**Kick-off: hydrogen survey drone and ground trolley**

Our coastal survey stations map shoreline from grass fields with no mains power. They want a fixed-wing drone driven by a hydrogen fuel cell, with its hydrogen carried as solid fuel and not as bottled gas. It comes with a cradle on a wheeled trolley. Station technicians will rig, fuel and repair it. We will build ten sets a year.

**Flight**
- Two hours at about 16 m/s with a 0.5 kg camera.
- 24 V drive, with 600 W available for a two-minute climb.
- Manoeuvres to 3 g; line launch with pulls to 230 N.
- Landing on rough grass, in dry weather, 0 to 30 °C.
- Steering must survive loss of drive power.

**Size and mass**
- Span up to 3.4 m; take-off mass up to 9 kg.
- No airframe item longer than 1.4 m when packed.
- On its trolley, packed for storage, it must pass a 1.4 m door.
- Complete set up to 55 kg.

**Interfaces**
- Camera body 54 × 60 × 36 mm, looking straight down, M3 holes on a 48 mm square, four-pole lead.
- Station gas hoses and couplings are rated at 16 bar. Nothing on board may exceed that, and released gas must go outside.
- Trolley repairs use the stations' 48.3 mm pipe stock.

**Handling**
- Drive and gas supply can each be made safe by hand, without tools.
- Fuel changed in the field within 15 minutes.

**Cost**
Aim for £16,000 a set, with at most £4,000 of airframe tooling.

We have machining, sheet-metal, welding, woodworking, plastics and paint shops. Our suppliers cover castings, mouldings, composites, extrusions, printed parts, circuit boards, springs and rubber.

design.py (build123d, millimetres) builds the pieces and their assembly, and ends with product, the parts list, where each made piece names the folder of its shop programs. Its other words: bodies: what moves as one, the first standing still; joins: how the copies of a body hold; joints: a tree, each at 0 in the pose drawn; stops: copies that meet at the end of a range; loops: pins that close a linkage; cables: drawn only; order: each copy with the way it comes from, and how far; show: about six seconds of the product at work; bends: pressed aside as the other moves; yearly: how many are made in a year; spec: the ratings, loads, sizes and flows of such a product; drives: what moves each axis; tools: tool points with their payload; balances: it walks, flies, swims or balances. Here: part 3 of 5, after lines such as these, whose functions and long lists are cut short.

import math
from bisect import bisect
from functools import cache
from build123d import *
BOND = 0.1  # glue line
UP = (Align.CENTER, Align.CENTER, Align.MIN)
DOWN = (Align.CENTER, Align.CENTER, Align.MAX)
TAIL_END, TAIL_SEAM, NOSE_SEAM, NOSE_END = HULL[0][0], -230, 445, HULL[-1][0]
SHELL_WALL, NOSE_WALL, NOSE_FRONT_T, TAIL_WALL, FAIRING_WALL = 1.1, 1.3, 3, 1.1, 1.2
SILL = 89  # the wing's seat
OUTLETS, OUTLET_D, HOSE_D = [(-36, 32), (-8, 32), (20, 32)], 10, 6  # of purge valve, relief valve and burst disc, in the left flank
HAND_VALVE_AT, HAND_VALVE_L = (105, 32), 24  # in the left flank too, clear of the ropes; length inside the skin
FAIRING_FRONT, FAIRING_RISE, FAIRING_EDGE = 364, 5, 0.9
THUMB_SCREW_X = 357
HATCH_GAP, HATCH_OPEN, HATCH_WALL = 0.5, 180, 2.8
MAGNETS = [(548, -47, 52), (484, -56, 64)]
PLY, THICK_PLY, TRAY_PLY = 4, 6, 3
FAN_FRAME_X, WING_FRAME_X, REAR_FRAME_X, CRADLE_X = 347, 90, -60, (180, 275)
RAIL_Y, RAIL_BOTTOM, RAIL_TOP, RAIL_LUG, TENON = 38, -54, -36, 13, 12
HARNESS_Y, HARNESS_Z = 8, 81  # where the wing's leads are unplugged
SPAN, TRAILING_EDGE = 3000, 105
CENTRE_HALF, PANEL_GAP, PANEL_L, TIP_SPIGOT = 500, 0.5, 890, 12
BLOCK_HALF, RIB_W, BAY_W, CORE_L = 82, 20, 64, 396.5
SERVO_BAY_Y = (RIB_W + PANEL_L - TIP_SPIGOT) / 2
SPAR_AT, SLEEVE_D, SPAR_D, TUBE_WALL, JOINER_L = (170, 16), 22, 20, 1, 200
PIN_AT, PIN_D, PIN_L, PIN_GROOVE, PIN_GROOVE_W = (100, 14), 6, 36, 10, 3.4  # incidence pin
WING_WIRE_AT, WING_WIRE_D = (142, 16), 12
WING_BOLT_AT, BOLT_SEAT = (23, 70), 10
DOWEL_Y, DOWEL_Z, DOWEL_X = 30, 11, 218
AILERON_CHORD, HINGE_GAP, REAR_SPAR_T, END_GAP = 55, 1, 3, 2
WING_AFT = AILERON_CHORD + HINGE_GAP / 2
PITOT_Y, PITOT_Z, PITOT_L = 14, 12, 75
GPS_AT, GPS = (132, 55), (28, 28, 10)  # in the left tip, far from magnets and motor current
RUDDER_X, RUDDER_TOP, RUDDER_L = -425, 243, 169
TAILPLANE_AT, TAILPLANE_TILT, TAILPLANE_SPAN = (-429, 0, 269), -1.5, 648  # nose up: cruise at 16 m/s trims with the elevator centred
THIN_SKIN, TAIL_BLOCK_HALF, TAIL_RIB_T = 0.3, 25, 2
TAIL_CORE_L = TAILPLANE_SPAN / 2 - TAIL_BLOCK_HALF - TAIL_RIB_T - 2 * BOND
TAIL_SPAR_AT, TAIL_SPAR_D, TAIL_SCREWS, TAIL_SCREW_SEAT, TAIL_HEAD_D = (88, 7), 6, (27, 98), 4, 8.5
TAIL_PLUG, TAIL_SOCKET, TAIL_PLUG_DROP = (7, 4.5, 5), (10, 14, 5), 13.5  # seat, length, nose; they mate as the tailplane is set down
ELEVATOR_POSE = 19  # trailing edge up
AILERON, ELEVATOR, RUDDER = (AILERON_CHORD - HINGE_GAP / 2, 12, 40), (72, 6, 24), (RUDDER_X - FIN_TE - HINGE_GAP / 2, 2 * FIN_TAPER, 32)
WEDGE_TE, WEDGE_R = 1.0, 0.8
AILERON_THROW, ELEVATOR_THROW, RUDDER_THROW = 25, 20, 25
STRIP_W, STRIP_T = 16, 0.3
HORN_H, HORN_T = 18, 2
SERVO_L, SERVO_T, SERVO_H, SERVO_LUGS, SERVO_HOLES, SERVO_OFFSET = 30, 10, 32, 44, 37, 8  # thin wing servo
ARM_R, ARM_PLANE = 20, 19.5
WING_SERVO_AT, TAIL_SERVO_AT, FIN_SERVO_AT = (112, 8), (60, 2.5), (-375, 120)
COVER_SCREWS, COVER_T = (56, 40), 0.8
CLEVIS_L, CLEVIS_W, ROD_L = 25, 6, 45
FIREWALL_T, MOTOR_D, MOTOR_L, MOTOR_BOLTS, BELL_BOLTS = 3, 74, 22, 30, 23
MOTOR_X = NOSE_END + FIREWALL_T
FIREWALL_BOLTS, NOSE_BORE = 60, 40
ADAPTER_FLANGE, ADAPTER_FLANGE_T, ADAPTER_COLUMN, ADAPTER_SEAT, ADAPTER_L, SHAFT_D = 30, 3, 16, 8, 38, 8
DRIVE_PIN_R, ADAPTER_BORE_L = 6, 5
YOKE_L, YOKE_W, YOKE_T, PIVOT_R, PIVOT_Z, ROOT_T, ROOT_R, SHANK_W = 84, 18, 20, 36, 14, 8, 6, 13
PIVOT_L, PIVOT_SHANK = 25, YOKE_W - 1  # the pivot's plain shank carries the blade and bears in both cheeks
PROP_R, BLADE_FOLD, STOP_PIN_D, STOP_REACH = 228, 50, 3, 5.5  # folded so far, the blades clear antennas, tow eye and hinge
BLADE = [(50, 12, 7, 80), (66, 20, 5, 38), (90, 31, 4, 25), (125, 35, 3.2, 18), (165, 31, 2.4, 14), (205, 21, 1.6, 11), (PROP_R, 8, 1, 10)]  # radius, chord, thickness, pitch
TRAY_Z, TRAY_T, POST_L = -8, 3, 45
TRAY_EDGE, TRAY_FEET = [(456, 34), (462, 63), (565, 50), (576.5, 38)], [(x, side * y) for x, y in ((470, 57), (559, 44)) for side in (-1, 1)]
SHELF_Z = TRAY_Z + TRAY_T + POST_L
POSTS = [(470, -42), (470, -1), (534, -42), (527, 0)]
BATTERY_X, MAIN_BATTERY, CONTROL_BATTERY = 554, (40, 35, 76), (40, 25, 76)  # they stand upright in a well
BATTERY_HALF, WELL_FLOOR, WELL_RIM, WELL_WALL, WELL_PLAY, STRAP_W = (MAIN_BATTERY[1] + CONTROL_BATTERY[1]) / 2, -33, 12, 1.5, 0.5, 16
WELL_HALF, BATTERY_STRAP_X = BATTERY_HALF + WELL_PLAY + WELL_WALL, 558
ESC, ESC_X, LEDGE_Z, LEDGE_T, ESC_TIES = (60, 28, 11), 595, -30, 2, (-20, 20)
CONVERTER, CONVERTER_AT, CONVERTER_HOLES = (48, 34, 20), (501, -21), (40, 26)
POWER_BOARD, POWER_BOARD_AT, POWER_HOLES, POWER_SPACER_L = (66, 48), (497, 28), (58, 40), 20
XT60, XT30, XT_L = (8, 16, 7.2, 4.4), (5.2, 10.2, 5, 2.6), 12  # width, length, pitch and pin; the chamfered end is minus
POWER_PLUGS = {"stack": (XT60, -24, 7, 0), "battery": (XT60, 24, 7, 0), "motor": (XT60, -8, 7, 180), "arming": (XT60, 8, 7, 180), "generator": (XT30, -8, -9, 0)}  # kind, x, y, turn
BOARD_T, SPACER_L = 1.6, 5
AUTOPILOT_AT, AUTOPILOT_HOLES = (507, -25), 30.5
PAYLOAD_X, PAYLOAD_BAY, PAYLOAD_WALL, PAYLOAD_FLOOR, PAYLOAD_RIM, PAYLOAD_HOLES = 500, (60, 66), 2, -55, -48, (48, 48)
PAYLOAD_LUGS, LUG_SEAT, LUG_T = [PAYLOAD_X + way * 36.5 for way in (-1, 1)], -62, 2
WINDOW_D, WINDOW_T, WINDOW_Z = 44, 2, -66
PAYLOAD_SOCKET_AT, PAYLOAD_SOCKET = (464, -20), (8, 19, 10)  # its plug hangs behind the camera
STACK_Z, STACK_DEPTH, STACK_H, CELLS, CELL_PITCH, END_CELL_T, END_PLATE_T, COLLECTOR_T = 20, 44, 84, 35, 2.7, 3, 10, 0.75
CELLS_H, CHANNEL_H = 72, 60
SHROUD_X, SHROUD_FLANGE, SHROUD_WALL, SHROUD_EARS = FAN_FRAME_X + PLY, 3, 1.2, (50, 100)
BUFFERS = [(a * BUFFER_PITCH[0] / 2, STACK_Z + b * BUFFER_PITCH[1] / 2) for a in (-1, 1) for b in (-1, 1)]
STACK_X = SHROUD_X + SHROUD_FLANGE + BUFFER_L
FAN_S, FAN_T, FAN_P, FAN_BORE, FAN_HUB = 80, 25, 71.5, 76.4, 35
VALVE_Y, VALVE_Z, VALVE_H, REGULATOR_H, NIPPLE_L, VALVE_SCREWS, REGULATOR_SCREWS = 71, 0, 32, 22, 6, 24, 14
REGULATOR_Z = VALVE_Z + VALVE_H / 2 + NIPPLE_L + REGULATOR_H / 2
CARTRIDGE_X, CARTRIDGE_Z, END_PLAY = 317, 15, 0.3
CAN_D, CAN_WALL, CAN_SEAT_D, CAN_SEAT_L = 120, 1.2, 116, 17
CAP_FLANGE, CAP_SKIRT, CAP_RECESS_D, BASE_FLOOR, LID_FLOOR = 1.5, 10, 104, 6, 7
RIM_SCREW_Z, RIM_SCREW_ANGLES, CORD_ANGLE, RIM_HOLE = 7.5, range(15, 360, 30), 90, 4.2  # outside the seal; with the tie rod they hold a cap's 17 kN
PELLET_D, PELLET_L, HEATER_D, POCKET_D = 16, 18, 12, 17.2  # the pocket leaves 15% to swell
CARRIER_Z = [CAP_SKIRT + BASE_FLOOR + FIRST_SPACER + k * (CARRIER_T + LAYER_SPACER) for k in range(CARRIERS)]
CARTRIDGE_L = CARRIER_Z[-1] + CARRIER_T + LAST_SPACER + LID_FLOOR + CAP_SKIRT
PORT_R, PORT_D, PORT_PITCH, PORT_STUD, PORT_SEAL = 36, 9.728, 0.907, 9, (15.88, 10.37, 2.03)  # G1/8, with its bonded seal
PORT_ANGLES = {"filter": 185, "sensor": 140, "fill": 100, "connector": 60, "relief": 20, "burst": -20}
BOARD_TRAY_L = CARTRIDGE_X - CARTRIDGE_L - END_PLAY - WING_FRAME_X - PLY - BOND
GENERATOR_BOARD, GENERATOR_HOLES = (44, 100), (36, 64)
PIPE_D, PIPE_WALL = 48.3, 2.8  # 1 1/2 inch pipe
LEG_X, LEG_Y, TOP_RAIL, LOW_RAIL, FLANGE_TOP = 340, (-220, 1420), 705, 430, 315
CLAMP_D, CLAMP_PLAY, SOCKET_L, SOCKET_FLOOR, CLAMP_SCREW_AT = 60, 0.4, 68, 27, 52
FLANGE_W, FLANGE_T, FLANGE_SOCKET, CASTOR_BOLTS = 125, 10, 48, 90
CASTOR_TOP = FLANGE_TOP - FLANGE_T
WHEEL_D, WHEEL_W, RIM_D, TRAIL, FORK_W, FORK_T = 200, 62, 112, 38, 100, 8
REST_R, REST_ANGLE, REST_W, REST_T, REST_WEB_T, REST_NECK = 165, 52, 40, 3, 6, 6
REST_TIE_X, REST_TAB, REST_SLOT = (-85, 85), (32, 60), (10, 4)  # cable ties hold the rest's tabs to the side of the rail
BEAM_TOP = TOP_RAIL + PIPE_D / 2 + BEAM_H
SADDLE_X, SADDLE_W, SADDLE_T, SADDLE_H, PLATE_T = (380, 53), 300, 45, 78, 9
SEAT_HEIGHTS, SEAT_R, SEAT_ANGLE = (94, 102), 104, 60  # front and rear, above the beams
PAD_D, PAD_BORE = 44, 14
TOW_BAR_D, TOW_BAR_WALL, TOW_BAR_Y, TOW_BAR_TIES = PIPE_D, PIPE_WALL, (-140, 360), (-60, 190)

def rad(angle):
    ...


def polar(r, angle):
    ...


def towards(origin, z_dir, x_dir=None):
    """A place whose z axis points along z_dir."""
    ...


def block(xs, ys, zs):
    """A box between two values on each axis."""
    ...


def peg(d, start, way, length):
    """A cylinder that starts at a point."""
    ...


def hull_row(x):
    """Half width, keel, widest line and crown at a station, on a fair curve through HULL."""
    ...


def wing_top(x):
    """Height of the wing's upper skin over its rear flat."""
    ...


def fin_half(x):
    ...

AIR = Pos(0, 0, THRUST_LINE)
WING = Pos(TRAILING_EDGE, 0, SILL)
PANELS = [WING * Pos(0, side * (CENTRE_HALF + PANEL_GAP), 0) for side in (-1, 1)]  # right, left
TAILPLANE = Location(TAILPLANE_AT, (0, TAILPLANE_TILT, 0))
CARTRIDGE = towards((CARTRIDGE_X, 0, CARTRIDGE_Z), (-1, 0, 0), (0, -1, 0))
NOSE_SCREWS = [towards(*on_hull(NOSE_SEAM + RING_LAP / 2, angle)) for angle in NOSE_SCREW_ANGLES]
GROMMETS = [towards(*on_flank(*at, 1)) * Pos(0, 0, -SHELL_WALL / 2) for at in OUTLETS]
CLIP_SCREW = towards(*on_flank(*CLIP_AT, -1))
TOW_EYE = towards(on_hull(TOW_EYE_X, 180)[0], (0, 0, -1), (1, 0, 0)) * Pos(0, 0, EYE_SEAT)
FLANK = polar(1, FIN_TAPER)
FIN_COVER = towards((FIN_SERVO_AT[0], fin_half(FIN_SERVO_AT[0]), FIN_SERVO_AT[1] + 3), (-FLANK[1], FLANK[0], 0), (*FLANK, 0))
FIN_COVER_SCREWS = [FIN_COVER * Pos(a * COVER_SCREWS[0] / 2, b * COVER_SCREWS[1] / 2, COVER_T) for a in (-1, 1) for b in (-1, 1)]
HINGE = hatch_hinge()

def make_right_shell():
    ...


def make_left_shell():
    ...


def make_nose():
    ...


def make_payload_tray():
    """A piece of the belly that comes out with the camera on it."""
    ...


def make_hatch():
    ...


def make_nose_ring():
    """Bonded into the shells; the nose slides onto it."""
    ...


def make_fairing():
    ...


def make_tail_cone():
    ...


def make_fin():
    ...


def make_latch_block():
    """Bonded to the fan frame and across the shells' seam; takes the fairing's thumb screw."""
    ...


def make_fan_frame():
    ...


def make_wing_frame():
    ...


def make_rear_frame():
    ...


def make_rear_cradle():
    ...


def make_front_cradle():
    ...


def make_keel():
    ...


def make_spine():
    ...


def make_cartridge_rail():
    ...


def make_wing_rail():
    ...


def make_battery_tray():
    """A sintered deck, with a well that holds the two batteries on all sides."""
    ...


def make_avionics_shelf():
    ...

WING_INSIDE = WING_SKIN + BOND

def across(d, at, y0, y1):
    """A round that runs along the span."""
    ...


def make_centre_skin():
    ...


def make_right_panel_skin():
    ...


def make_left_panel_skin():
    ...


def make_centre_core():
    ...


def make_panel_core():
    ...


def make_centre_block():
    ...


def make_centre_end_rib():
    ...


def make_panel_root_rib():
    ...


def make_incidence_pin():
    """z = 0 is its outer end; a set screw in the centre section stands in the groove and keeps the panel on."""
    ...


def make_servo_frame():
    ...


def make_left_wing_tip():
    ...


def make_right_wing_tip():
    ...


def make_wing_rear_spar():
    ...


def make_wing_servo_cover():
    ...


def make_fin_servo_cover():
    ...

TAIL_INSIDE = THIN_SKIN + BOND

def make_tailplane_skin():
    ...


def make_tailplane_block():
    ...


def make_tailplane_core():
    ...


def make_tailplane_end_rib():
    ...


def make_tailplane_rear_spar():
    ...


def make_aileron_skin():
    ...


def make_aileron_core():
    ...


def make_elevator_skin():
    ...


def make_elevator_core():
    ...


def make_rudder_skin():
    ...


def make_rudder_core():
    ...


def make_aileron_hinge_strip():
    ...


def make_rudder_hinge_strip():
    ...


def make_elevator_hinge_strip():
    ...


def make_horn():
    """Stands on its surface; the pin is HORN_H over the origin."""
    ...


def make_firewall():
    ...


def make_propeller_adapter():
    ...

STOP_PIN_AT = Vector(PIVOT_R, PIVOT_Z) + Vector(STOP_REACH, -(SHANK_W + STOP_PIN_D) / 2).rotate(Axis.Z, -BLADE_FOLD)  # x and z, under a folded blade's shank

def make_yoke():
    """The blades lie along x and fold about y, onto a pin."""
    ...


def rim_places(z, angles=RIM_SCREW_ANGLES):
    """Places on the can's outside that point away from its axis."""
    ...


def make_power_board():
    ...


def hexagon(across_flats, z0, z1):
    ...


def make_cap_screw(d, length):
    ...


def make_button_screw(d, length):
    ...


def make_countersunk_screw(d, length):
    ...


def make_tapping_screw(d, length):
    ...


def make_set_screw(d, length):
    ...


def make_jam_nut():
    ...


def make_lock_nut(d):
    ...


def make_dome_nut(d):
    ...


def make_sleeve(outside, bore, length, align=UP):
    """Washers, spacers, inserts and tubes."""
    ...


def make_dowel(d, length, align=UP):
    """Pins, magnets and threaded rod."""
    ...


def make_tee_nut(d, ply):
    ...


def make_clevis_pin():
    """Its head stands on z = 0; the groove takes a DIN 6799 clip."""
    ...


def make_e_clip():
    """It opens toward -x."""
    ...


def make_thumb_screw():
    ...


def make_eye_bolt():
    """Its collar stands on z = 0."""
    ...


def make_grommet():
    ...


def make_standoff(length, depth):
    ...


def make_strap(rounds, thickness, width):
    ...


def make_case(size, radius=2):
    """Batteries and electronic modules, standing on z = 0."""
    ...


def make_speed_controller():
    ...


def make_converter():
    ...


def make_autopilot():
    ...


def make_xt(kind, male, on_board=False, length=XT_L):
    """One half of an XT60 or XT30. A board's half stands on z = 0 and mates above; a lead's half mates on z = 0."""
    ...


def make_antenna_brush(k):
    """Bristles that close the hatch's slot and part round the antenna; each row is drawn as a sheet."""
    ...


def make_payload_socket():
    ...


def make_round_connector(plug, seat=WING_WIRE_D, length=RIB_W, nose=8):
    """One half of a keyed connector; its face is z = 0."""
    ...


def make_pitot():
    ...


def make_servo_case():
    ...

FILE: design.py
def make_servo_output():
    """The splined shaft with its arm, which points along x."""
    with BuildPart() as output:
        with BuildSketch():
            Circle(4)
            Polygon((0, -3.5), (ARM_R, -2.5), (ARM_R, 2.5), (0, 3.5), align=None)
            with Locations((ARM_R, 0)):
                Circle(2.5)
                Circle(1.03, mode=Mode.SUBTRACT)
        extrude(amount=HORN_T / 2, both=True)
        add(peg(5, (0, 0, 1.8), (0, 0, -1), 10))
    return output.part


def make_clevis():
    """Its pin lies along y at the origin, its rod along z."""
    with BuildPart() as clevis:
        with BuildSketch(Plane.XZ):
            with Locations((0, 5)):
                SlotOverall(15, 5, rotation=90)
        extrude(amount=CLEVIS_W / 2, both=True)
        add(peg(4.6, (0, 0, 10), (0, 0, 1), CLEVIS_L - 10))
        Box(6, HORN_T + 0.3, 18, mode=Mode.SUBTRACT)
        Cylinder(1.03, 8, rotation=(90, 0, 0), mode=Mode.SUBTRACT)
        add(peg(2.5, (0, 0, 10), (0, 0, 1), CLEVIS_L), mode=Mode.SUBTRACT)
    return clevis.part


def make_motor_base():
    with BuildPart() as base:
        with BuildSketch():
            Circle(MOTOR_D / 2 - 1)
            with PolarLocations(24, 4):
                SlotOverall(24, 12, rotation=90, mode=Mode.SUBTRACT)
            with PolarLocations(MOTOR_BOLTS / 2, 4, 45):
                Circle(2, mode=Mode.SUBTRACT)
        extrude(amount=5)
        Cylinder(10, 15.5, align=UP)  # tube for the two ball bearings
        Hole(3.05)
    return base.part


def make_motor_windings():
    with BuildPart() as stator:
        with BuildSketch(Plane.XY.offset(6.5)):
            Circle(MOTOR_D / 2 - 4)
            Circle(10, mode=Mode.SUBTRACT)
            with PolarLocations(28, 24):
                Rectangle(14, 1.6, mode=Mode.SUBTRACT)
            with PolarLocations(16, 6):
                Circle(3.5, mode=Mode.SUBTRACT)
        extrude(amount=9)
    return stator.part


def make_motor_bell():
    with BuildPart() as bell:
        with BuildSketch(Plane.XY.offset(5.5)):
            Circle(MOTOR_D / 2)
        extrude(amount=MOTOR_L - 5.5)
        chamfer(bell.edges().sort_by(Axis.Z)[-1], 1.5)
        with BuildSketch(Plane.XY.offset(5.5)):
            Circle(MOTOR_D / 2 - 3.6)
        extrude(amount=MOTOR_L - 8, mode=Mode.SUBTRACT)
        with BuildSketch(Plane.XY.offset(MOTOR_L)) as windows:
            Circle(MOTOR_D / 2 - 5)
            Circle(ADAPTER_FLANGE / 2 + 2, mode=Mode.SUBTRACT)
            with PolarLocations(25, 6):
                Rectangle(30, 6, mode=Mode.SUBTRACT)
            fillet(windows.vertices(), 3)
        extrude(amount=-3, mode=Mode.SUBTRACT)
        add(peg(ADAPTER_FLANGE, (0, 0, MOTOR_L), (0, 0, -1), 6))
        add(peg(5.96, (0, 0, 0.5), (0, 0, 1), MOTOR_L + 3.5))
        with Locations((0, 0, MOTOR_L)), PolarLocations(BELL_BOLTS / 2, 4, 45):
            Cylinder(1.5, 6, align=DOWN, mode=Mode.SUBTRACT)
    return bell.part


def make_blade():
    """Its pivot lies along y at the origin; it reaches along x."""
    with BuildPart() as blade:
        for r, chord, thickness, pitch in BLADE:
            with BuildSketch(Plane.YZ.offset(r - PIVOT_R)):
                Ellipse(chord / 2, thickness / 2, rotation=pitch)
        loft()
        with BuildSketch(Plane.XZ):
            Circle(ROOT_R)
            Rectangle(BLADE[0][0] - PIVOT_R + 1, SHANK_W, align=(Align.MIN, Align.CENTER))
            Rectangle(ROOT_R + 0.95, ROOT_R, align=(Align.MAX, Align.MIN))  # heel: stops it from swinging forward
            Circle(1.53, mode=Mode.SUBTRACT)
        extrude(amount=ROOT_T / 2, both=True)
    return blade.part


def make_fan_frame_unit():
    with BuildPart() as frame:
        with BuildSketch():
            RectangleRounded(FAN_S, FAN_S, 3.5)
            Circle(FAN_BORE / 2, mode=Mode.SUBTRACT)
            with GridLocations(FAN_P, FAN_P, 2, 2):
                Circle(2.15, mode=Mode.SUBTRACT)
        extrude(amount=FAN_T)
        with BuildSketch():
            Circle(FAN_HUB / 2)
            Rectangle(FAN_S - 1, 4)
            Rectangle(4, FAN_S - 1)
        extrude(amount=3)
        Cylinder(4, 16, align=UP)
    return frame.part


def make_fan_rotor():
    with BuildPart() as rotor:
        add(peg(FAN_HUB, (0, 0, 3.4), (0, 0, 1), FAN_T - 4))
        with Locations((0, 0, 14)), PolarLocations(26, 7):
            Box(20, 24, 1.2, rotation=(48, 0, 0))
        Cylinder(4.05, 16.2, align=UP, mode=Mode.SUBTRACT)
    return rotor.part


STACK_HALF = CELLS * CELL_PITCH / 2 + END_CELL_T


def make_stack_cells():
    with BuildPart() as cells:
        add(block((0, STACK_DEPTH - 2), (-STACK_HALF, STACK_HALF), (-CELLS_H / 2, CELLS_H / 2)))
        with GridLocations(1, CELL_PITCH, 1, CELLS):
            Box(2 * STACK_DEPTH, 1.1, CHANNEL_H, mode=Mode.SUBTRACT)  # each cell's air channel
    return cells.part


def make_stack_collector():
    with BuildPart() as collector:
        with BuildSketch(Plane.XZ):
            with Locations((STACK_DEPTH / 2, 0)):
                Rectangle(STACK_DEPTH - 4, CELLS_H)
            with Locations((STACK_DEPTH / 2, STACK_H / 2)):
                SlotOverall(22, 10, rotation=90)
        extrude(amount=COLLECTOR_T / 2, both=True)
    return collector.part


def make_stack_frame():
    """End plates, tie rods and the two gas elbows."""
    inner = STACK_HALF + COLLECTOR_T
    outer = inner + END_PLATE_T
    with BuildPart() as frame:
        for side in (-1, 1):
            add(block((0, STACK_DEPTH), (side * inner, side * outer), (-STACK_H / 2, STACK_H / 2)))
            add(block((10, STACK_DEPTH - 10), (side * (inner + 4), side * outer), (-8, STACK_H / 2 - 10)), mode=Mode.SUBTRACT)
            elbow = (STACK_DEPTH / 2, VALVE_Z - STACK_Z)
            add([across(10, elbow, side * outer, side * (VALVE_Y + 6)), peg(11, (elbow[0] + 3, side * VALVE_Y, elbow[1]), (-1, 0, 0), 17)])
            for x in (6, STACK_DEPTH - 6):
                at = (x, side * (STACK_H / 2 - 3.5))
                add([across(4, at, -outer, outer), across(6.5, at, outer, outer + 3), across(6.5, at, -outer, -outer - 3)])
        for y, z in BUFFERS:
            add(peg(3, (0, y, z - STACK_Z), (1, 0, 0), 8), mode=Mode.SUBTRACT)
    return frame.part


def make_gas_block(height, screws):
    """The body of a valve or regulator; z = 0 is its mounting face."""
    with BuildPart() as body:
        Box(20, height, 24, align=UP)
        chamfer(body.edges().filter_by(Axis.Z), 2)
        with GridLocations(1, screws, 1, 2):
            Cylinder(1.5, 6, align=UP, mode=Mode.SUBTRACT)
    return body.part


def make_regulator():
    with BuildPart() as regulator:
        add(make_gas_block(REGULATOR_H, REGULATOR_SCREWS))
        add([peg(11, (0, 0, 24), (0, 0, 1), 14), peg(12, (-10, 4.5, 12), (-1, 0, 0), 14)])  # inlet and setting knob
        add(peg(5, (0, -REGULATOR_H / 2, 12), (0, 1, 0), 6), mode=Mode.SUBTRACT)  # M5 outlet
    return regulator.part


def make_solenoid_valve():
    with BuildPart() as valve:
        add(make_gas_block(VALVE_H, VALVE_SCREWS))
        add([peg(18, (0, 0, 24), (0, 0, 1), 22), peg(10, (0, 0, 0), (0, 0, -1), 14)])  # coil and push-in port
        add(peg(5, (0, VALVE_H / 2, 12), (0, -1, 0), 6), mode=Mode.SUBTRACT)  # M5 port
    return valve.part


def make_gas_fitting(push_in):
    """Screws into an M5 port; its other end is M5 too, or takes the hose."""
    with BuildPart() as fitting:
        Cylinder(2.5, 4, align=DOWN)
        add(hexagon(10 if push_in else 8, 0, NIPPLE_L))
        Cylinder(5 if push_in else 2.5, NIPPLE_L + (9 if push_in else 4), align=UP)
        Hole(1.25)
    return fitting.part


def make_port_fitting(flats, body_d, length):
    """Screws into a G1/8 port of the lid, onto its bonded seal."""
    with BuildPart() as fitting:
        Cylinder(PORT_D / 2, PORT_STUD, align=DOWN)
        add(hexagon(flats, 0, 5))
        Cylinder(body_d / 2, length, align=UP)
        chamfer(fitting.edges().sort_by(Axis.Z)[-1], 1)
    return fitting.part


def make_gas_filter():
    with BuildPart() as canister:
        add(make_port_fitting(14, 11, 45))
        add([peg(24, (0, 0, 6), (0, 0, 1), 26), peg(11, (0, 0, 38), (1, 0, 0), 15)])
    return canister.part


def make_hand_valve():
    """Its flange is bonded onto the skin; the gas comes out between flange and knob."""
    with BuildPart() as valve:
        Cylinder(OUTLET_D / 2 - BOND, HAND_VALVE_L, align=DOWN)
        Cylinder(11, 2, align=UP)
        Cylinder(4, 8, align=UP)
        with Locations((0, 0, 6)):
            Cylinder(10, 8, align=UP)
        add(peg(2, (0, 0, -HAND_VALVE_L), (0, 0, 1), HAND_VALVE_L + 4), mode=Mode.SUBTRACT)
        add(peg(2.5, (-5, 0, 4), (1, 0, 0), 10), mode=Mode.SUBTRACT)
    return valve.part


def make_pellet():
    """Hydride in polymer, in an aluminium cup that leads the heat up its sides; the recess takes the heater. The cup is anodised, as its rim stands over live tracks."""
    with BuildPart() as pellet:
        Cylinder(PELLET_D / 2, PELLET_L, align=UP)
        Cylinder(HEATER_D / 2 + 0.5, 1.4, align=UP, mode=Mode.SUBTRACT)
    return pellet.part


def make_pipe_clamp(upright, floor, sockets):
    """A cast slip-on fitting: an upright sleeve between two heights, with sockets along x and y."""
    bore = PIPE_D + CLAMP_PLAY
    with BuildPart() as clamp:
        add(peg(CLAMP_D, (0, 0, upright[0]), (0, 0, 1), upright[1] - upright[0]))
        if floor is not None:
            fillet(clamp.edges().sort_by(Axis.Z)[-1], 12)
        for way in sockets:
            add(peg(CLAMP_D - 2, (0, 0, 0), way, SOCKET_L))
        with Locations(*clamp_screws(upright, sockets)):
            Cylinder(9, 8, align=DOWN)
        add(peg(bore, (0, 0, upright[0]), (0, 0, 1), (upright[1] if floor is None else floor) - upright[0]), mode=Mode.SUBTRACT)
        for way in sockets:
            add(peg(bore, Vector(way) * SOCKET_FLOOR, way, SOCKET_L), mode=Mode.SUBTRACT)
        with Locations(*clamp_screws(upright, sockets)):
            Cylinder(5, 12, align=DOWN, mode=Mode.SUBTRACT)
    return clamp.part


def clamp_screws(upright, sockets):
    """Where the set screws' heads lie: one in each socket, one low on the sleeve, all facing outward."""
    head = PIPE_D / 2 + 10
    places = [towards(Vector(way) * CLAMP_SCREW_AT - Vector(way[1], way[0], 0) * head, (-way[1], -way[0], 0)) for way in sockets]
    return places + [towards((0, -head, upright[0] + 18), (0, -1, 0))]


SOCKETS, CORNER_SLEEVE, SIDE_SLEEVE = [(1, 0, 0), (0, 1, 0)], (-SOCKET_L, 32), (FLANGE_TOP + FLANGE_SOCKET + 1 - LOW_RAIL, 34)


def make_base_flange():
    with BuildPart() as flange:
        add(make_pipe_clamp((0, FLANGE_SOCKET), None, []))
        with BuildSketch():
            RectangleRounded(FLANGE_W, FLANGE_W, 10)
            with GridLocations(CASTOR_BOLTS, CASTOR_BOLTS, 2, 2):
                Circle(4.5, mode=Mode.SUBTRACT)
        extrude(amount=-FLANGE_T)
    return flange.part


def make_castor_plate():
    with BuildPart() as plate:
        with BuildSketch():
            RectangleRounded(FLANGE_W - 10, FLANGE_W - 10, 10)
            with GridLocations(CASTOR_BOLTS, CASTOR_BOLTS, 2, 2):
                Circle(4.5, mode=Mode.SUBTRACT)
        extrude(amount=-5)
        Cylinder(36, 13, align=DOWN)  # ball race
        Cylinder(8, 30, align=DOWN)  # king pin, riveted under the fork
        add(peg(26, (0, 0, -29.2), (0, 0, -1), 3))
    return plate.part


AXLE = (0, -TRAIL, WHEEL_D / 2 - CASTOR_TOP)


def make_castor_fork():
    half, foot = FORK_W / 2, AXLE[2] - 20
    with BuildPart() as fork:
        with BuildSketch(Plane.XZ):
            with BuildLine():
                Polyline((0, -21), (32, -21), (half, -58), (half, foot), (half - FORK_T, foot), (half - FORK_T, -60), (27, -29), (0, -29))
                mirror(about=Plane.YZ)
            make_face()
        extrude(amount=80, both=True)
        with BuildSketch(Plane.YZ):
            Polygon((30, -21), (-30, -21), (-TRAIL - 16, AXLE[2]), (-TRAIL + 16, AXLE[2]), (14, -60), align=None)
            with Locations(AXLE[1:]):
                Circle(16)
        extrude(amount=half, both=True, mode=Mode.INTERSECT)
        add(peg(68, (0, 0, -13.1), (0, 0, -1), 8))
        Cylinder(8.1, 60, mode=Mode.SUBTRACT)
        add(peg(12, Vector(AXLE) - Vector(half + 14, 0, 0), (1, 0, 0), FORK_W + 28))
        for side in (-1, 1):
            add(towards(AXLE, (side, 0, 0)) * hexagon(19, half + 4, half + 12))
    return fork.part


def make_castor_pedal():
    """The side brake's rocker; z along the axle."""
    with BuildPart() as pedal:
        with BuildSketch():
            Polygon((-56, 22), (-20, -6), (20, -6), (56, 22), (56, 27), (-56, 27), align=None)
            Circle(16)
            Circle(6.1, mode=Mode.SUBTRACT)
        extrude(amount=4)
        for side in (-1, 1):
            add(block((side * 24, side * 56), (23, 27), (0, 24)))
    return pedal.part


def make_castor_rim():
    r, w = RIM_D / 2, WHEEL_W / 2 - 7
    half = [(6.1, FORK_W / 2 - FORK_T - 0.5), (17, FORK_W / 2 - FORK_T - 0.5), (19, 12), (r - 12, 12), (r - 6, w), (r, w)]
    with BuildPart() as rim:
        with BuildSketch(Plane.XZ):
            Polygon(*[(x, -z) for x, z in half], *half[::-1], align=None)
        revolve(axis=Axis.Z)
    return rim.part


def make_castor_tyre():
    with BuildPart() as tyre:
        with BuildSketch(Plane.XZ):
            with Locations((WHEEL_D / 2 - 28, 0)):
                RectangleRounded(56, WHEEL_W, 24)
            Rectangle(RIM_D, 2 * WHEEL_W, mode=Mode.SUBTRACT)
            with Locations(*[(WHEEL_D / 2 - drop, side * z) for z, drop in ((5, 0), (14, 1), (22, 5)) for side in (-1, 1)]):
                Rectangle(6, 2, mode=Mode.SUBTRACT)  # ribs of the tread
        revolve(axis=Axis.Z)
    return tyre.part


def make_saddle_pad():
    """Slit pipe lagging, pushed over a plate's edge; the origin is the centre of its curve."""
    with BuildPart() as pad:
        with BuildSketch(Plane.XZ.rotated((0, 0, 270 - SEAT_ANGLE))):
            with Locations((SEAT_R, 0)):
                Circle(PAD_D / 2)
                Circle(PAD_BORE / 2, mode=Mode.SUBTRACT)
                Rectangle(PAD_D, PLATE_T, align=(Align.MIN, Align.CENTER), mode=Mode.SUBTRACT)
        revolve(axis=Axis.Z, revolution_arc=2 * SEAT_ANGLE)
    return pad.part


# ======== Places, within the aircraft frame unless they are the trolley's

X, Y, Z = Vector(1, 0, 0), Vector(0, 1, 0), Vector(0, 0, 1)
SIDES = (-1, 1)  # right, left
FLIP = Rot(180, 0, 0)


def spot(place, x=0.0, y=0.0, z=0.0):
    """A point of a place, in the frame that the place stands in."""
    return (place * Pos(x, y, z)).position


def way(place, axis=Z):
    return spot(place, *axis) - place.position


def station(x, y=0.0, z=0.0):
    """A place whose x, y, z are the aircraft's y, z, x."""
    return towards((x, y, z), X, Y)


def aftward(x, y, z):
    return towards((x, y, z), -X, -Y)


def corners(place, pitch, z=0.0):
    return [place * Pos(a * pitch[0] / 2, b * pitch[1] / 2, z) for a in SIDES for b in SIDES]


def behind_hinge(hinge, sizes):
    """The place of a control surface's skin and core."""
    return hinge * Pos(-sizes[0] - HINGE_GAP / 2, 0, 0)


def on_back(hinge, sizes, aft, y):
    """A place on the face of a control surface that lies away from its hinge strip."""
    c, s = polar(1, sizes[1])
    return hinge * towards((-aft, y, -WEDGE_TE - (sizes[0] + HINGE_GAP / 2 - aft) * s / c), (-s, 0, -c), (c, 0, -s))


class Control:
    """A servo, its arm, the push rod with two clevises, and the horn on a hinged surface."""

    def __init__(self, name, hinge, servo, arm_way, horn, screw_way, throw):
        self.name, self.hinge, self.servo, self.horn, self.screw_way, self.throw = name, hinge, servo, horn, screw_way, throw
        self.axis = way(servo)
        self.arm = towards(spot(servo, SERVO_OFFSET, 0, ARM_PLANE), self.axis, arm_way)
        self.ends = (spot(self.arm, ARM_R), spot(horn, z=HORN_H))
        self.run = (self.ends[1] - self.ends[0]).normalized()
        self.clevises = [towards(end, run, self.axis.cross(run)) for end, run in zip(self.ends, (self.run, -self.run))]
        self.pins = [towards(end + self.axis * CLEVIS_W / 2, self.axis, run) for end, run in zip(self.ends, (-self.run, self.run))]
        self.rod = towards((self.ends[0] + self.ends[1] + self.run * ROD_L) / 2, self.run)
        self.screws = [towards(spot(servo, side * SERVO_HOLES / 2) + screw_way, screw_way) for side in SIDES]

AILERON_Y = (RIB_W + PANEL_L) / 2
AILERON_HINGES = [panel * Location((AILERON_CHORD, side * AILERON_Y, wing_top(AILERON_CHORD)), (0, -AILERON[1], 0)) for panel, side in zip(PANELS, SIDES)]
ELEVATOR_HINGE = TAILPLANE * Location((-HINGE_GAP / 2, 0, 0), (0, ELEVATOR_POSE, 0))
RUDDER_HINGE = towards((RUDDER_X, fin_half(RUDDER_X), RUDDER_TOP - RUDDER_L / 2), (-FLANK[1], FLANK[0], 0), (*FLANK, 0))
SERVO_BAYS = [panel * Pos(WING_SERVO_AT[0], side * SERVO_BAY_Y, 0) for panel, side in zip(PANELS, SIDES)]
CONTROLS = [
    *[Control(f"{name} aileron", hinge, bay * towards((0, 0, WING_SERVO_AT[1]), Y * side, X), -Z,
              on_back(hinge, AILERON, 15, side * (SERVO_BAY_Y + ARM_PLANE - AILERON_Y)), -Z, (-AILERON_THROW, AILERON_THROW))
      for name, side, hinge, bay in zip(("right", "left"), SIDES, AILERON_HINGES, SERVO_BAYS)],
    Control("elevator", ELEVATOR_HINGE, TAILPLANE * towards((TAIL_SERVO_AT[0], 0, -TAIL_SERVO_AT[1]), -Y, -X), way(TAILPLANE),
            ELEVATOR_HINGE * Pos(-20, -ARM_PLANE, 0), way(TAILPLANE), (-ELEVATOR_THROW - ELEVATOR_POSE, ELEVATOR_THROW - ELEVATOR_POSE)),
    Control("rudder", RUDDER_HINGE, Pos(FIN_SERVO_AT[0], 0, FIN_SERVO_AT[1]), -Y,
            on_back(RUDDER_HINGE, RUDDER, 25, RUDDER_TOP - RUDDER_L / 2 - FIN_SERVO_AT[1] - ARM_PLANE), Y, (-RUDDER_THROW, RUDDER_THROW))]
WING_COVER_SCREWS = [at * FLIP for bay in SERVO_BAYS for at in corners(bay, COVER_SCREWS, -COVER_T)]
PANEL_CORE_Y = [SERVO_BAY_Y + side * (BAY_W / 2 + BOND + CORE_L / 2) for side in SIDES]
WING_BOLTS = [Pos(TRAILING_EDGE + WING_BOLT_AT[0], side * WING_BOLT_AT[1], SILL) for side in SIDES]
PIN_SCREWS = [WING * Pos(PIN_AT[0], side * (CENTRE_HALF - PIN_GROOVE), 0) * FLIP for side in SIDES]
TAIL_BOLTS = [TAILPLANE * Pos(u, 0, -TAIL_SCREW_SEAT) for u in TAIL_SCREWS]
WING_PLUGS = [panel * towards((WING_WIRE_AT[0], 0, WING_WIRE_AT[1]), -Y * side, X * side) for panel, side in zip(PANELS, SIDES)]
WING_SOCKETS = [plug * Pos(0, 0, PANEL_GAP) * Rot(0, 180, 0) for plug in WING_PLUGS]
HARNESS = [station(FAN_FRAME_X, side * HARNESS_Y, HARNESS_Z) for side in SIDES]
TAIL_JOINT = TAILPLANE * Pos(TAIL_SERVO_AT[0], 0, -TAIL_PLUG_DROP)
GPS_BAY = PANELS[1] * Pos(GPS_AT[0], PANEL_L + GPS_AT[1], 0)
TIP_COVER_SCREWS = [at * FLIP for at in corners(GPS_BAY, COVER_SCREWS, -COVER_T)]
PITOT = PANELS[0] * towards((212, -PANEL_L - PITOT_Y, PITOT_Z), X)

MOTOR = station(MOTOR_X)
MOTOR_SEATS = [MOTOR * Pos(*polar(MOTOR_BOLTS / 2, 45 + 90 * k), -FIREWALL_T) * FLIP for k in range(4)]
FIREWALL_SEATS = [MOTOR * Pos(*polar(FIREWALL_BOLTS / 2, 45 + 90 * k), 0) for k in range(4)]
ADAPTER = MOTOR * Pos(0, 0, MOTOR_L)
YOKE = ADAPTER * Pos(0, 0, ADAPTER_SEAT)
ARMS = [YOKE * Rot(0, 0, angle) for angle in (0, 180)]
BLADES = [arm * Pos(PIVOT_R, 0, PIVOT_Z) for arm in ARMS]

TRAY_TOP, SHELF_TOP, BATTERY_TOP, ESC_TOP = TRAY_Z + TRAY_T, SHELF_Z + TRAY_PLY, WELL_FLOOR + MAIN_BATTERY[2], LEDGE_Z + ESC[2]
POWER = Pos(*POWER_BOARD_AT, TRAY_TOP + POWER_SPACER_L)
POWER_SOCKETS = {name: POWER * Location((x, y, BOARD_T), (0, 0, turn)) for name, (_, x, y, turn) in POWER_PLUGS.items()}
PLUGGED = {name: socket * Pos(0, 0, XT_L) for name, socket in POWER_SOCKETS.items()}
CONVERTER_SEAT = Pos(*CONVERTER_AT, TRAY_TOP)
PAYLOAD_FEET = corners(Pos(PAYLOAD_X, 0, PAYLOAD_FLOOR), PAYLOAD_HOLES)
BOARD_TRAY = Pos(WING_FRAME_X + PLY + BOND + BOARD_TRAY_L / 2, 0, RAIL_TOP)
GENERATOR = BOARD_TRAY * Pos(0, 0, TRAY_PLY + SPACER_L)
POWER_SEATS, GENERATOR_SEATS = corners(POWER, POWER_HOLES), corners(GENERATOR, GENERATOR_HOLES)
AUTOPILOT = Pos(*AUTOPILOT_AT, SHELF_TOP + 3)
HATCH_PLACE = HINGE.location * Rot(0, 0, HATCH_OPEN) * HINGE.location.inverse()
BATTERY_BAND = [(WELL_HALF - 0.1, WELL_FLOOR - WELL_WALL + 0.1, 0.15), (WELL_HALF - 0.1, WELL_RIM - 0.1, 0.15), (BATTERY_HALF - 1, BATTERY_TOP - 1, 1)]
BATTERY_BAND += [(-y, z, r) for y, z, r in BATTERY_BAND[::-1]]
ESC_BAND = [(ESC[1] / 2 - 0.1, LEDGE_Z - LEDGE_T + 0.1, 0.15), (ESC[1] / 2 - 1, ESC_TOP - 1, 1)]
ESC_BAND += [(-x, z, r) for x, z, r in ESC_BAND[::-1]]
CLIP = towards(spot(CLIP_SCREW, z=-2.5), -way(CLIP_SCREW), X.cross(way(CLIP_SCREW)))

STACK = Pos(STACK_X, 0, STACK_Z)
SHROUD = station(SHROUD_X, 0, STACK_Z)
FAN = SHROUD * Pos(0, 0, -FAN_T)
VALVES = [aftward(FAN_FRAME_X, side * VALVE_Y, VALVE_Z) for side in SIDES]
REGULATOR = aftward(FAN_FRAME_X, -VALVE_Y, REGULATOR_Z)
LID = station(CARTRIDGE_X - CARTRIDGE_L, 0, CARTRIDGE_Z)
PORTS = {name: LID * Pos(*polar(PORT_R, angle), CAP_SKIRT - PORT_SEAL[2]) * Rot(0, 180, 0) for name, angle in PORT_ANGLES.items()}
VALVE_PORTS = [Pos(spot(valve, 0, VALVE_H / 2, 12)) for valve in VALVES]
RIM_SCREWS = [cap * place for cap in (CARTRIDGE, LID) for place in rim_places(RIM_SCREW_Z)]
LAYERS = [CARTRIDGE * Pos(0, 0, z) for z in CARRIER_Z]
ROD_ENDS = [cap * Pos(0, 0, CAP_SKIRT) * FLIP for cap in (CARTRIDGE, LID)]
CARTRIDGE_BAND = [(0, CARTRIDGE_Z, CAN_D / 2), (-RAIL_Y - PLY / 2 + 0.1, RAIL_BOTTOM + 0.1, 0.2), (RAIL_Y + PLY / 2 - 0.1, RAIL_BOTTOM + 0.1, 0.2)]

LEGS = [(-LEG_X, LEG_Y[0]), (LEG_X, LEG_Y[0]), (LEG_X, LEG_Y[1]), (-LEG_X, LEG_Y[1])]
TOP_CLAMPS, SIDE_CLAMPS, FLANGES = ([Location((*leg, z), (0, 0, 90 * k)) for k, leg in enumerate(LEGS)] for z in (TOP_RAIL, LOW_RAIL, FLANGE_TOP))
CLAMP_SCREWS = [at * screw for k in range(4) for at, sleeve, sockets in ((TOP_CLAMPS[k], CORNER_SLEEVE, SOCKETS), (SIDE_CLAMPS[k], SIDE_SLEEVE, SOCKETS), (FLANGES[k], (0, 0), []))
                for screw in clamp_screws(sleeve, sockets)]
CASTORS = [Pos(*leg, CASTOR_TOP) for leg in LEGS]
WHEELS = [castor * towards(AXLE, X * math.copysign(1, leg[0]), Y * math.copysign(1, leg[0])) for castor, leg in zip(CASTORS, LEGS)]
RESTS = [Pos(0, y - side * (PIPE_D + REST_WEB_T) / 2, TOP_RAIL + PIPE_D / 2) for y, side in zip(LEG_Y, SIDES)]  # on the inner side of the rails
REST_TIES = [station(x, y, TOP_RAIL) * Rot(0, turn, 0) for y, turn in zip(LEG_Y, (0, 180)) for x in REST_TIE_X]
REST_BAND = [(0, 0, PIPE_D / 2), *[(PIPE_D / 2 + REST_WEB_T - 0.1, side * (PIPE_D / 2 - 0.1), 0.15) for side in SIDES]]
SADDLE_PLATES = [towards((x + side * SADDLE_T / 2, 0, BEAM_TOP), X * side, Y * side) for x in SADDLE_X for side in SIDES]
TOW_BAR_Z = LOW_RAIL + (PIPE_D + TOW_BAR_D) / 2

if __name__ == "__main__":
    def each(piece, places, frame=AIR):
        return [frame * place * piece for place in places]

    def grounded(piece, places):
        return each(piece, places, Location())

    insert_m3, insert_m4 = make_sleeve(4, 3, 6, DOWN), make_sleeve(5, 4, 6, DOWN)
    assembly = Compound(children=[
        AIR * make_right_shell(),  # Right shell-1
        AIR * make_left_shell(),  # Left shell-1
        *each(make_grommet(), GROMMETS),  # Hose grommet
        AIR * make_nose(),  # Nose-1
        AIR * HATCH_PLACE * make_hatch(),  # Hatch-1
        AIR * HINGE.location * Pos(0, 0, -20) * make_dowel(2, 40),  # Hatch pin-1
        *each(make_dowel(6, 3), [*[Pos(*at) * FLIP for at in MAGNETS], *[HATCH_PLACE * Pos(*at) for at in MAGNETS]]),  # Magnet
        AIR * HATCH_PLACE * make_antenna_brush(0),  # Rear antenna brush-1
        AIR * HATCH_PLACE * make_antenna_brush(1),  # Front antenna brush-1
        AIR * make_nose_ring(),  # Nose ring-1
        *each(make_sleeve(4, 3, 4, DOWN), [at * Pos(0, 0, -NOSE_WALL - 0.4) for at in NOSE_SCREWS]),  # Nose ring insert
        *each(make_button_screw(3, 6), NOSE_SCREWS),  # Nose screw
        AIR * TOW_EYE * make_sleeve(6, 5, 10, DOWN),  # Eye insert-1
        AIR * TOW_EYE * make_eye_bolt(),  # Tow eye-1
        AIR * make_payload_tray(),  # Payload tray-1
        AIR * Pos(PAYLOAD_X, 0, WINDOW_Z) * make_dowel(WINDOW_D, WINDOW_T),  # Payload window-1
        *each(insert_m3, [*PAYLOAD_FEET, *[Pos(x, 0, LUG_SEAT) * FLIP for x in PAYLOAD_LUGS]]),  # Payload insert
        *each(make_button_screw(3, 8), [Pos(x, 0, LUG_SEAT - LUG_T) * FLIP for x in PAYLOAD_LUGS]),  # Payload screw
        AIR * make_fairing(),  # Fairing-1
        AIR * make_latch_block(),  # Latch block-1
        AIR * Pos(THUMB_SCREW_X, 0, hull_row(THUMB_SCREW_X)[3] + 0.8 + FAIRING_RISE) * make_thumb_screw(),  # Thumb screw-1
        AIR * Pos(THUMB_SCREW_X, 0, hull_row(THUMB_SCREW_X)[3] - 2) * insert_m4,  # Latch insert-1
        AIR * make_tail_cone(),  # Tail cone-1
        AIR * make_fin(),  # Fin-1
        *each(insert_m4, [at * Pos(0, 0, -11) for at in TAIL_BOLTS]),  # Fin insert
        AIR * station(FAN_FRAME_X) * make_fan_frame(),  # Fan frame-1
        AIR * station(WING_FRAME_X) * make_wing_frame(),  # Wing frame-1
        AIR * station(REAR_FRAME_X) * make_rear_frame(),  # Rear frame-1
        AIR * station(CRADLE_X[0]) * make_rear_cradle(),  # Rear cradle-1
        AIR * station(CRADLE_X[1]) * make_front_cradle(),  # Front cradle-1
        AIR * towards((0, THICK_PLY / 2, 0), -Y, X) * make_keel(),  # Keel-1
        AIR * towards((0, THICK_PLY / 2, 0), -Y, X) * make_spine(),  # Spine-1
        *each(make_cartridge_rail(), [towards((0, side * RAIL_Y + PLY / 2, 0), -Y, X) for side in SIDES]),  # Cartridge rail
        *each(make_wing_rail(), [Pos(0, 0, SILL) * FLIP, Pos(0, 0, SILL - THICK_PLY)]),  # Wing rail
        *each(make_tee_nut(5, THICK_PLY), [at * Pos(0, 0, -THICK_PLY) for at in WING_BOLTS]),  # Wing nut
        *each(make_button_screw(5, 20), [at * Pos(0, 0, BOLT_SEAT) for at in WING_BOLTS]),  # Wing bolt
        # wing
        AIR * WING * make_centre_skin(),  # Centre skin-1
        AIR * WING * make_centre_block(),  # Centre block-1
        *each(make_centre_core(), [WING * Pos(0, side * (BLOCK_HALF + CENTRE_HALF - RIB_W) / 2, 0) for side in SIDES]),  # Centre core
        *each(make_centre_end_rib(), [WING * Pos(0, side * (CENTRE_HALF - RIB_W / 2), 0) for side in SIDES]),  # Centre end rib
        AIR * WING * towards((SPAR_AT[0], -CENTRE_HALF, SPAR_AT[1]), Y) * make_sleeve(SLEEVE_D, SPAR_D + 0.1, 2 * CENTRE_HALF),  # Centre spar-1
        *each(make_dowel(6, 30), [WING * towards((DOWEL_X, side * DOWEL_Y, DOWEL_Z), X) for side in SIDES]),  # Wing dowel
        *each(insert_m3, [at * Pos(0, 0, -1) for at in PIN_SCREWS]),  # Rib insert
        *each(make_set_screw(3, 10), [at * Pos(0, 0, 10 - PIN_AT[1] + PIN_D / 2 - 1) for at in PIN_SCREWS]),  # Panel lock screw
        *each(make_round_connector(False), WING_SOCKETS),  # Wing socket
        *each(make_round_connector(True), WING_PLUGS),  # Wing plug
        *each(make_round_connector(False), [at * Rot(0, 180, 0) for at in HARNESS]),  # Harness socket
        *each(make_round_connector(True), HARNESS),  # Harness plug
        AIR * PANELS[0] * make_right_panel_skin(),  # Right panel skin-1
        AIR * PANELS[1] * make_left_panel_skin(),  # Left panel skin-1
        *each(make_panel_root_rib(), [panel * Pos(0, side * RIB_W / 2, 0) for panel, side in zip(PANELS, SIDES)]),  # Panel root rib
        *each(make_panel_core(), [panel * Pos(0, side * y, 0) for panel, side in zip(PANELS, SIDES) for y in PANEL_CORE_Y]),  # Panel core
        *each(make_servo_frame(), [bay * Pos(-WING_SERVO_AT[0], 0, 0) for bay in SERVO_BAYS]),  # Servo frame
        *each(make_sleeve(SPAR_D, SPAR_D - 2 * TUBE_WALL, PANEL_L + JOINER_L), [panel * towards((SPAR_AT[0], -side * JOINER_L, SPAR_AT[1]), Y * side) for panel, side in zip(PANELS, SIDES)]),  # Panel spar
        *each(make_wing_rear_spar(), [panel * Pos(WING_AFT, side * AILERON_Y, WING_INSIDE) for panel, side in zip(PANELS, SIDES)]),  # Wing rear spar
        *each(make_incidence_pin(), [panel * towards((PIN_AT[0], side * (PIN_L / 2 - PANEL_GAP), PIN_AT[1]), -Y * side) for panel, side in zip(PANELS, SIDES)]),  # Incidence pin
        AIR * PANELS[0] * Pos(0, -PANEL_L, 0) * make_right_wing_tip(),  # Right wing tip-1
        AIR * PANELS[1] * Pos(0, PANEL_L, 0) * make_left_wing_tip(),  # Left wing tip-1
        AIR * PITOT * make_pitot(),  # Pitot probe-1
        AIR * GPS_BAY * make_case(GPS, 5),  # Satellite receiver-1
        AIR * GPS_BAY * Pos(0, 0, -COVER_T / 2) * make_fin_servo_cover(),  # Tip cover-1
        *each(make_wing_servo_cover(), [SERVO_BAYS[0] * Pos(0, 0, -COVER_T / 2) * FLIP, SERVO_BAYS[1] * Pos(0, 0, -COVER_T / 2)]),  # Wing servo cover
        *each(make_aileron_skin(), [behind_hinge(hinge, AILERON) for hinge in AILERON_HINGES]),  # Aileron skin
        *each(make_aileron_core(), [behind_hinge(hinge, AILERON) for hinge in AILERON_HINGES]),  # Aileron core
        *each(make_aileron_hinge_strip(), AILERON_HINGES),  # Aileron hinge strip
        # tail
        AIR * TAILPLANE * make_tailplane_skin(),  # Tailplane skin-1
        AIR * TAILPLANE * make_tailplane_block(),  # Tailplane block-1
        *each(make_tailplane_core(), [TAILPLANE * Pos(0, side * (TAIL_BLOCK_HALF + BOND + TAIL_CORE_L / 2), 0) for side in SIDES]),  # Tailplane core
        *each(make_tailplane_end_rib(), [TAILPLANE * towards((0, y, 0), Y, X) for y in (-TAILPLANE_SPAN / 2, TAILPLANE_SPAN / 2 - TAIL_RIB_T)]),  # Tailplane end rib
        AIR * TAILPLANE * towards((TAIL_SPAR_AT[0], -320, -TAIL_SPAR_AT[1]), Y) * make_sleeve(TAIL_SPAR_D, 4, 640),  # Tailplane spar-1
        AIR * TAILPLANE * Pos(0, 0, -TAIL_INSIDE) * make_tailplane_rear_spar(),  # Tailplane rear spar-1
        *each(make_cap_screw(4, 16), TAIL_BOLTS),  # Tailplane screw
        AIR * TAIL_JOINT * Rot(0, 180, 0) * make_round_connector(True, *TAIL_PLUG),  # Tail plug-1
        AIR * TAIL_JOINT * make_round_connector(False, *TAIL_SOCKET),  # Tail socket-1
        AIR * behind_hinge(ELEVATOR_HINGE, ELEVATOR) * make_elevator_skin(),  # Elevator skin-1
        AIR * behind_hinge(ELEVATOR_HINGE, ELEVATOR) * make_elevator_core(),  # Elevator core-1
        AIR * ELEVATOR_HINGE * Pos(-STRIP_W / 2 - math.tan(rad(ELEVATOR_POSE / 2)), 0, 0) * make_elevator_hinge_strip(),  # Elevator hinge strip-1
        AIR * behind_hinge(RUDDER_HINGE, RUDDER) * make_rudder_skin(),  # Rudder skin-1
        AIR * behind_hinge(RUDDER_HINGE, RUDDER) * make_rudder_core(),  # Rudder core-1
        AIR * RUDDER_HINGE * make_rudder_hinge_strip(),  # Rudder hinge strip-1
        AIR * FIN_COVER * Pos(0, 0, COVER_T / 2) * make_fin_servo_cover(),  # Fin servo cover-1
        *each(make_tapping_screw(2.2, 6.5), WING_COVER_SCREWS + FIN_COVER_SCREWS + TIP_COVER_SCREWS),  # Cover screw
        # servos and links
        *each(make_servo_case(), [c.servo for c in CONTROLS]),  # Servo
        *each(make_servo_output(), [c.arm for c in CONTROLS]),  # Servo output
        *each(make_tapping_screw(2.2, 6.5), [at for c in CONTROLS for at in c.screws]),  # Servo screw
        *each(make_clevis(), [at for c in CONTROLS for at in c.clevises]),  # Clevis
        *each(make_jam_nut(), [at * Pos(0, 0, CLEVIS_L) for c in CONTROLS for at in c.clevises]),  # Clevis nut
        *each(make_clevis_pin(), [at for c in CONTROLS for at in c.pins]),  # Clevis pin
        *each(make_e_clip(), [at * Pos(0, 0, -CLEVIS_W - 0.5) for c in CONTROLS for at in c.pins]),  # Clevis clip
        *each(make_dowel(2.5, ROD_L, DOWN), [c.rod for c in CONTROLS]),  # Push rod
        *each(make_horn(), [c.horn for c in CONTROLS[:3]]),  # Horn
        AIR * CONTROLS[3].horn * make_horn(),  # Rudder horn-1
        # propeller drive
        AIR * station(NOSE_END) * make_firewall(),  # Firewall-1
        *each(insert_m3, [at * Pos(0, 0, -FIREWALL_T) for at in FIREWALL_SEATS]),  # Firewall insert
        *each(make_countersunk_screw(3, 8), FIREWALL_SEATS),  # Firewall screw
        AIR * MOTOR * make_motor_base(),  # Motor base-1
        AIR * MOTOR * make_motor_windings(),  # Motor windings-1
        AIR * MOTOR * make_motor_bell(),  # Motor bell-1
        *each(make_cap_screw(4, 8), MOTOR_SEATS),  # Motor screw
        AIR * ADAPTER * make_propeller_adapter(),  # Propeller adapter-1
        *each(make_cap_screw(3, 8), [ADAPTER * Pos(*polar(BELL_BOLTS / 2, 45 + 90 * k), ADAPTER_FLANGE_T) for k in range(4)]),  # Adapter screw
        AIR * YOKE * Pos(0, DRIVE_PIN_R, -4) * make_dowel(2, 10),  # Drive pin-1
        AIR * YOKE * make_yoke(),  # Yoke-1
        *each(make_dowel(STOP_PIN_D, YOKE_W), [arm * towards((STOP_PIN_AT.X, -YOKE_W / 2, STOP_PIN_AT.Y), Y) for arm in ARMS]),  # Stop pin
        AIR * YOKE * Pos(0, 0, YOKE_T) * make_sleeve(16.6, 8.7, 2),  # Propeller washer-1
        AIR * YOKE * Pos(0, 0, YOKE_T + 2) * make_dome_nut(8),  # Propeller nut-1
        *each(make_blade(), BLADES),  # Blade
        *each(make_cap_screw(3, PIVOT_L), [at * towards((0, YOKE_W / 2, 0), Y) for at in BLADES]),  # Blade pivot
        *each(make_lock_nut(3), [at * towards((0, -YOKE_W / 2, 0), -Y) for at in BLADES]),  # Blade nut
        # nose bay
        AIR * make_battery_tray(),  # Battery tray-1
        *each(insert_m3, [Pos(*at, TRAY_Z) for at in TRAY_FEET]),  # Tray insert
        *each(make_button_screw(3, 8), [Pos(*at, TRAY_TOP) for at in TRAY_FEET]),  # Tray screw
        *each(make_standoff(POST_L, 8), [Pos(*at, TRAY_TOP) for at in POSTS]),  # Post
        *each(make_lock_nut(3), [Pos(*at, TRAY_Z) * FLIP for at in POSTS]),  # Post nut
        AIR * Pos(BATTERY_X, MAIN_BATTERY[1] / 2 - BATTERY_HALF, WELL_FLOOR) * make_case(MAIN_BATTERY),  # Main battery-1
        AIR * Pos(BATTERY_X, BATTERY_HALF - CONTROL_BATTERY[1] / 2, WELL_FLOOR) * make_case(CONTROL_BATTERY),  # Control battery-1
        AIR * station(BATTERY_STRAP_X) * make_strap(BATTERY_BAND, 1.2, STRAP_W),  # Battery strap-1
        AIR * Location((ESC_X, 0, LEDGE_Z), (0, 0, 90)) * make_speed_controller(),  # Speed controller-1
        *each(make_strap(ESC_BAND, 1, 3.6), [towards((ESC_X, y, 0), -Y, X) for y in ESC_TIES]),  # Controller tie
        AIR * CONVERTER_SEAT * make_converter(),  # Converter-1
        *each(make_button_screw(3, 8), [at * FLIP for at in corners(CONVERTER_SEAT, CONVERTER_HOLES, -TRAY_T)]),  # Converter screw
        AIR * Pos(*PAYLOAD_SOCKET_AT, TRAY_Z) * FLIP * make_payload_socket(),  # Payload socket-1
        AIR * POWER * make_power_board(),  # Power board-1
        *each(make_xt(XT60, True, True), [POWER_SOCKETS["stack"], POWER_SOCKETS["battery"]]),  # Power connector
        *each(make_xt(XT60, False), [PLUGGED["stack"], PLUGGED["battery"]]),  # Power plug
        AIR * POWER_SOCKETS["motor"] * make_xt(XT60, False, True),  # Motor socket-1
        AIR * PLUGGED["motor"] * make_xt(XT60, True),  # Motor plug-1
        AIR * POWER_SOCKETS["arming"] * make_xt(XT60, False, True),  # Arming socket-1
        AIR * PLUGGED["arming"] * make_xt(XT60, True, length=24),  # Arming plug-1
        AIR * POWER_SOCKETS["generator"] * make_xt(XT30, False, True),  # Generator socket-1
        AIR * PLUGGED["generator"] * make_xt(XT30, True, length=20),  # Generator plug-1
        *each(make_standoff(POWER_SPACER_L, 8), [at * Pos(0, 0, -POWER_SPACER_L) for at in POWER_SEATS]),  # Power standoff
        *each(make_standoff(SPACER_L, 4), [at * Pos(0, 0, -SPACER_L) for at in GENERATOR_SEATS]),  # Board standoff
        *each(make_button_screw(3, 5), [at * Pos(0, 0, BOARD_T) for at in POWER_SEATS + GENERATOR_SEATS]),  # Board screw
        *each(make_lock_nut(3), [at * FLIP for at in corners(POWER, POWER_HOLES, -POWER_SPACER_L - TRAY_T) + corners(BOARD_TRAY, GENERATOR_HOLES)]),  # Board nut
        AIR * Pos(0, 0, SHELF_Z) * make_avionics_shelf(),  # Avionics shelf-1
        *each(make_button_screw(3, 8), [Pos(*at, SHELF_TOP) for at in POSTS]),  # Shelf screw
        AIR * AUTOPILOT * make_autopilot(),  # Autopilot-1
        *each(make_sleeve(7, 3.2, 3, DOWN), corners(AUTOPILOT, (AUTOPILOT_HOLES,) * 2)),  # Autopilot damper
        *each(make_button_screw(3, 10), [at * FLIP for at in corners(AUTOPILOT, (AUTOPILOT_HOLES,) * 2, -3 - TRAY_PLY)]),  # Autopilot screw
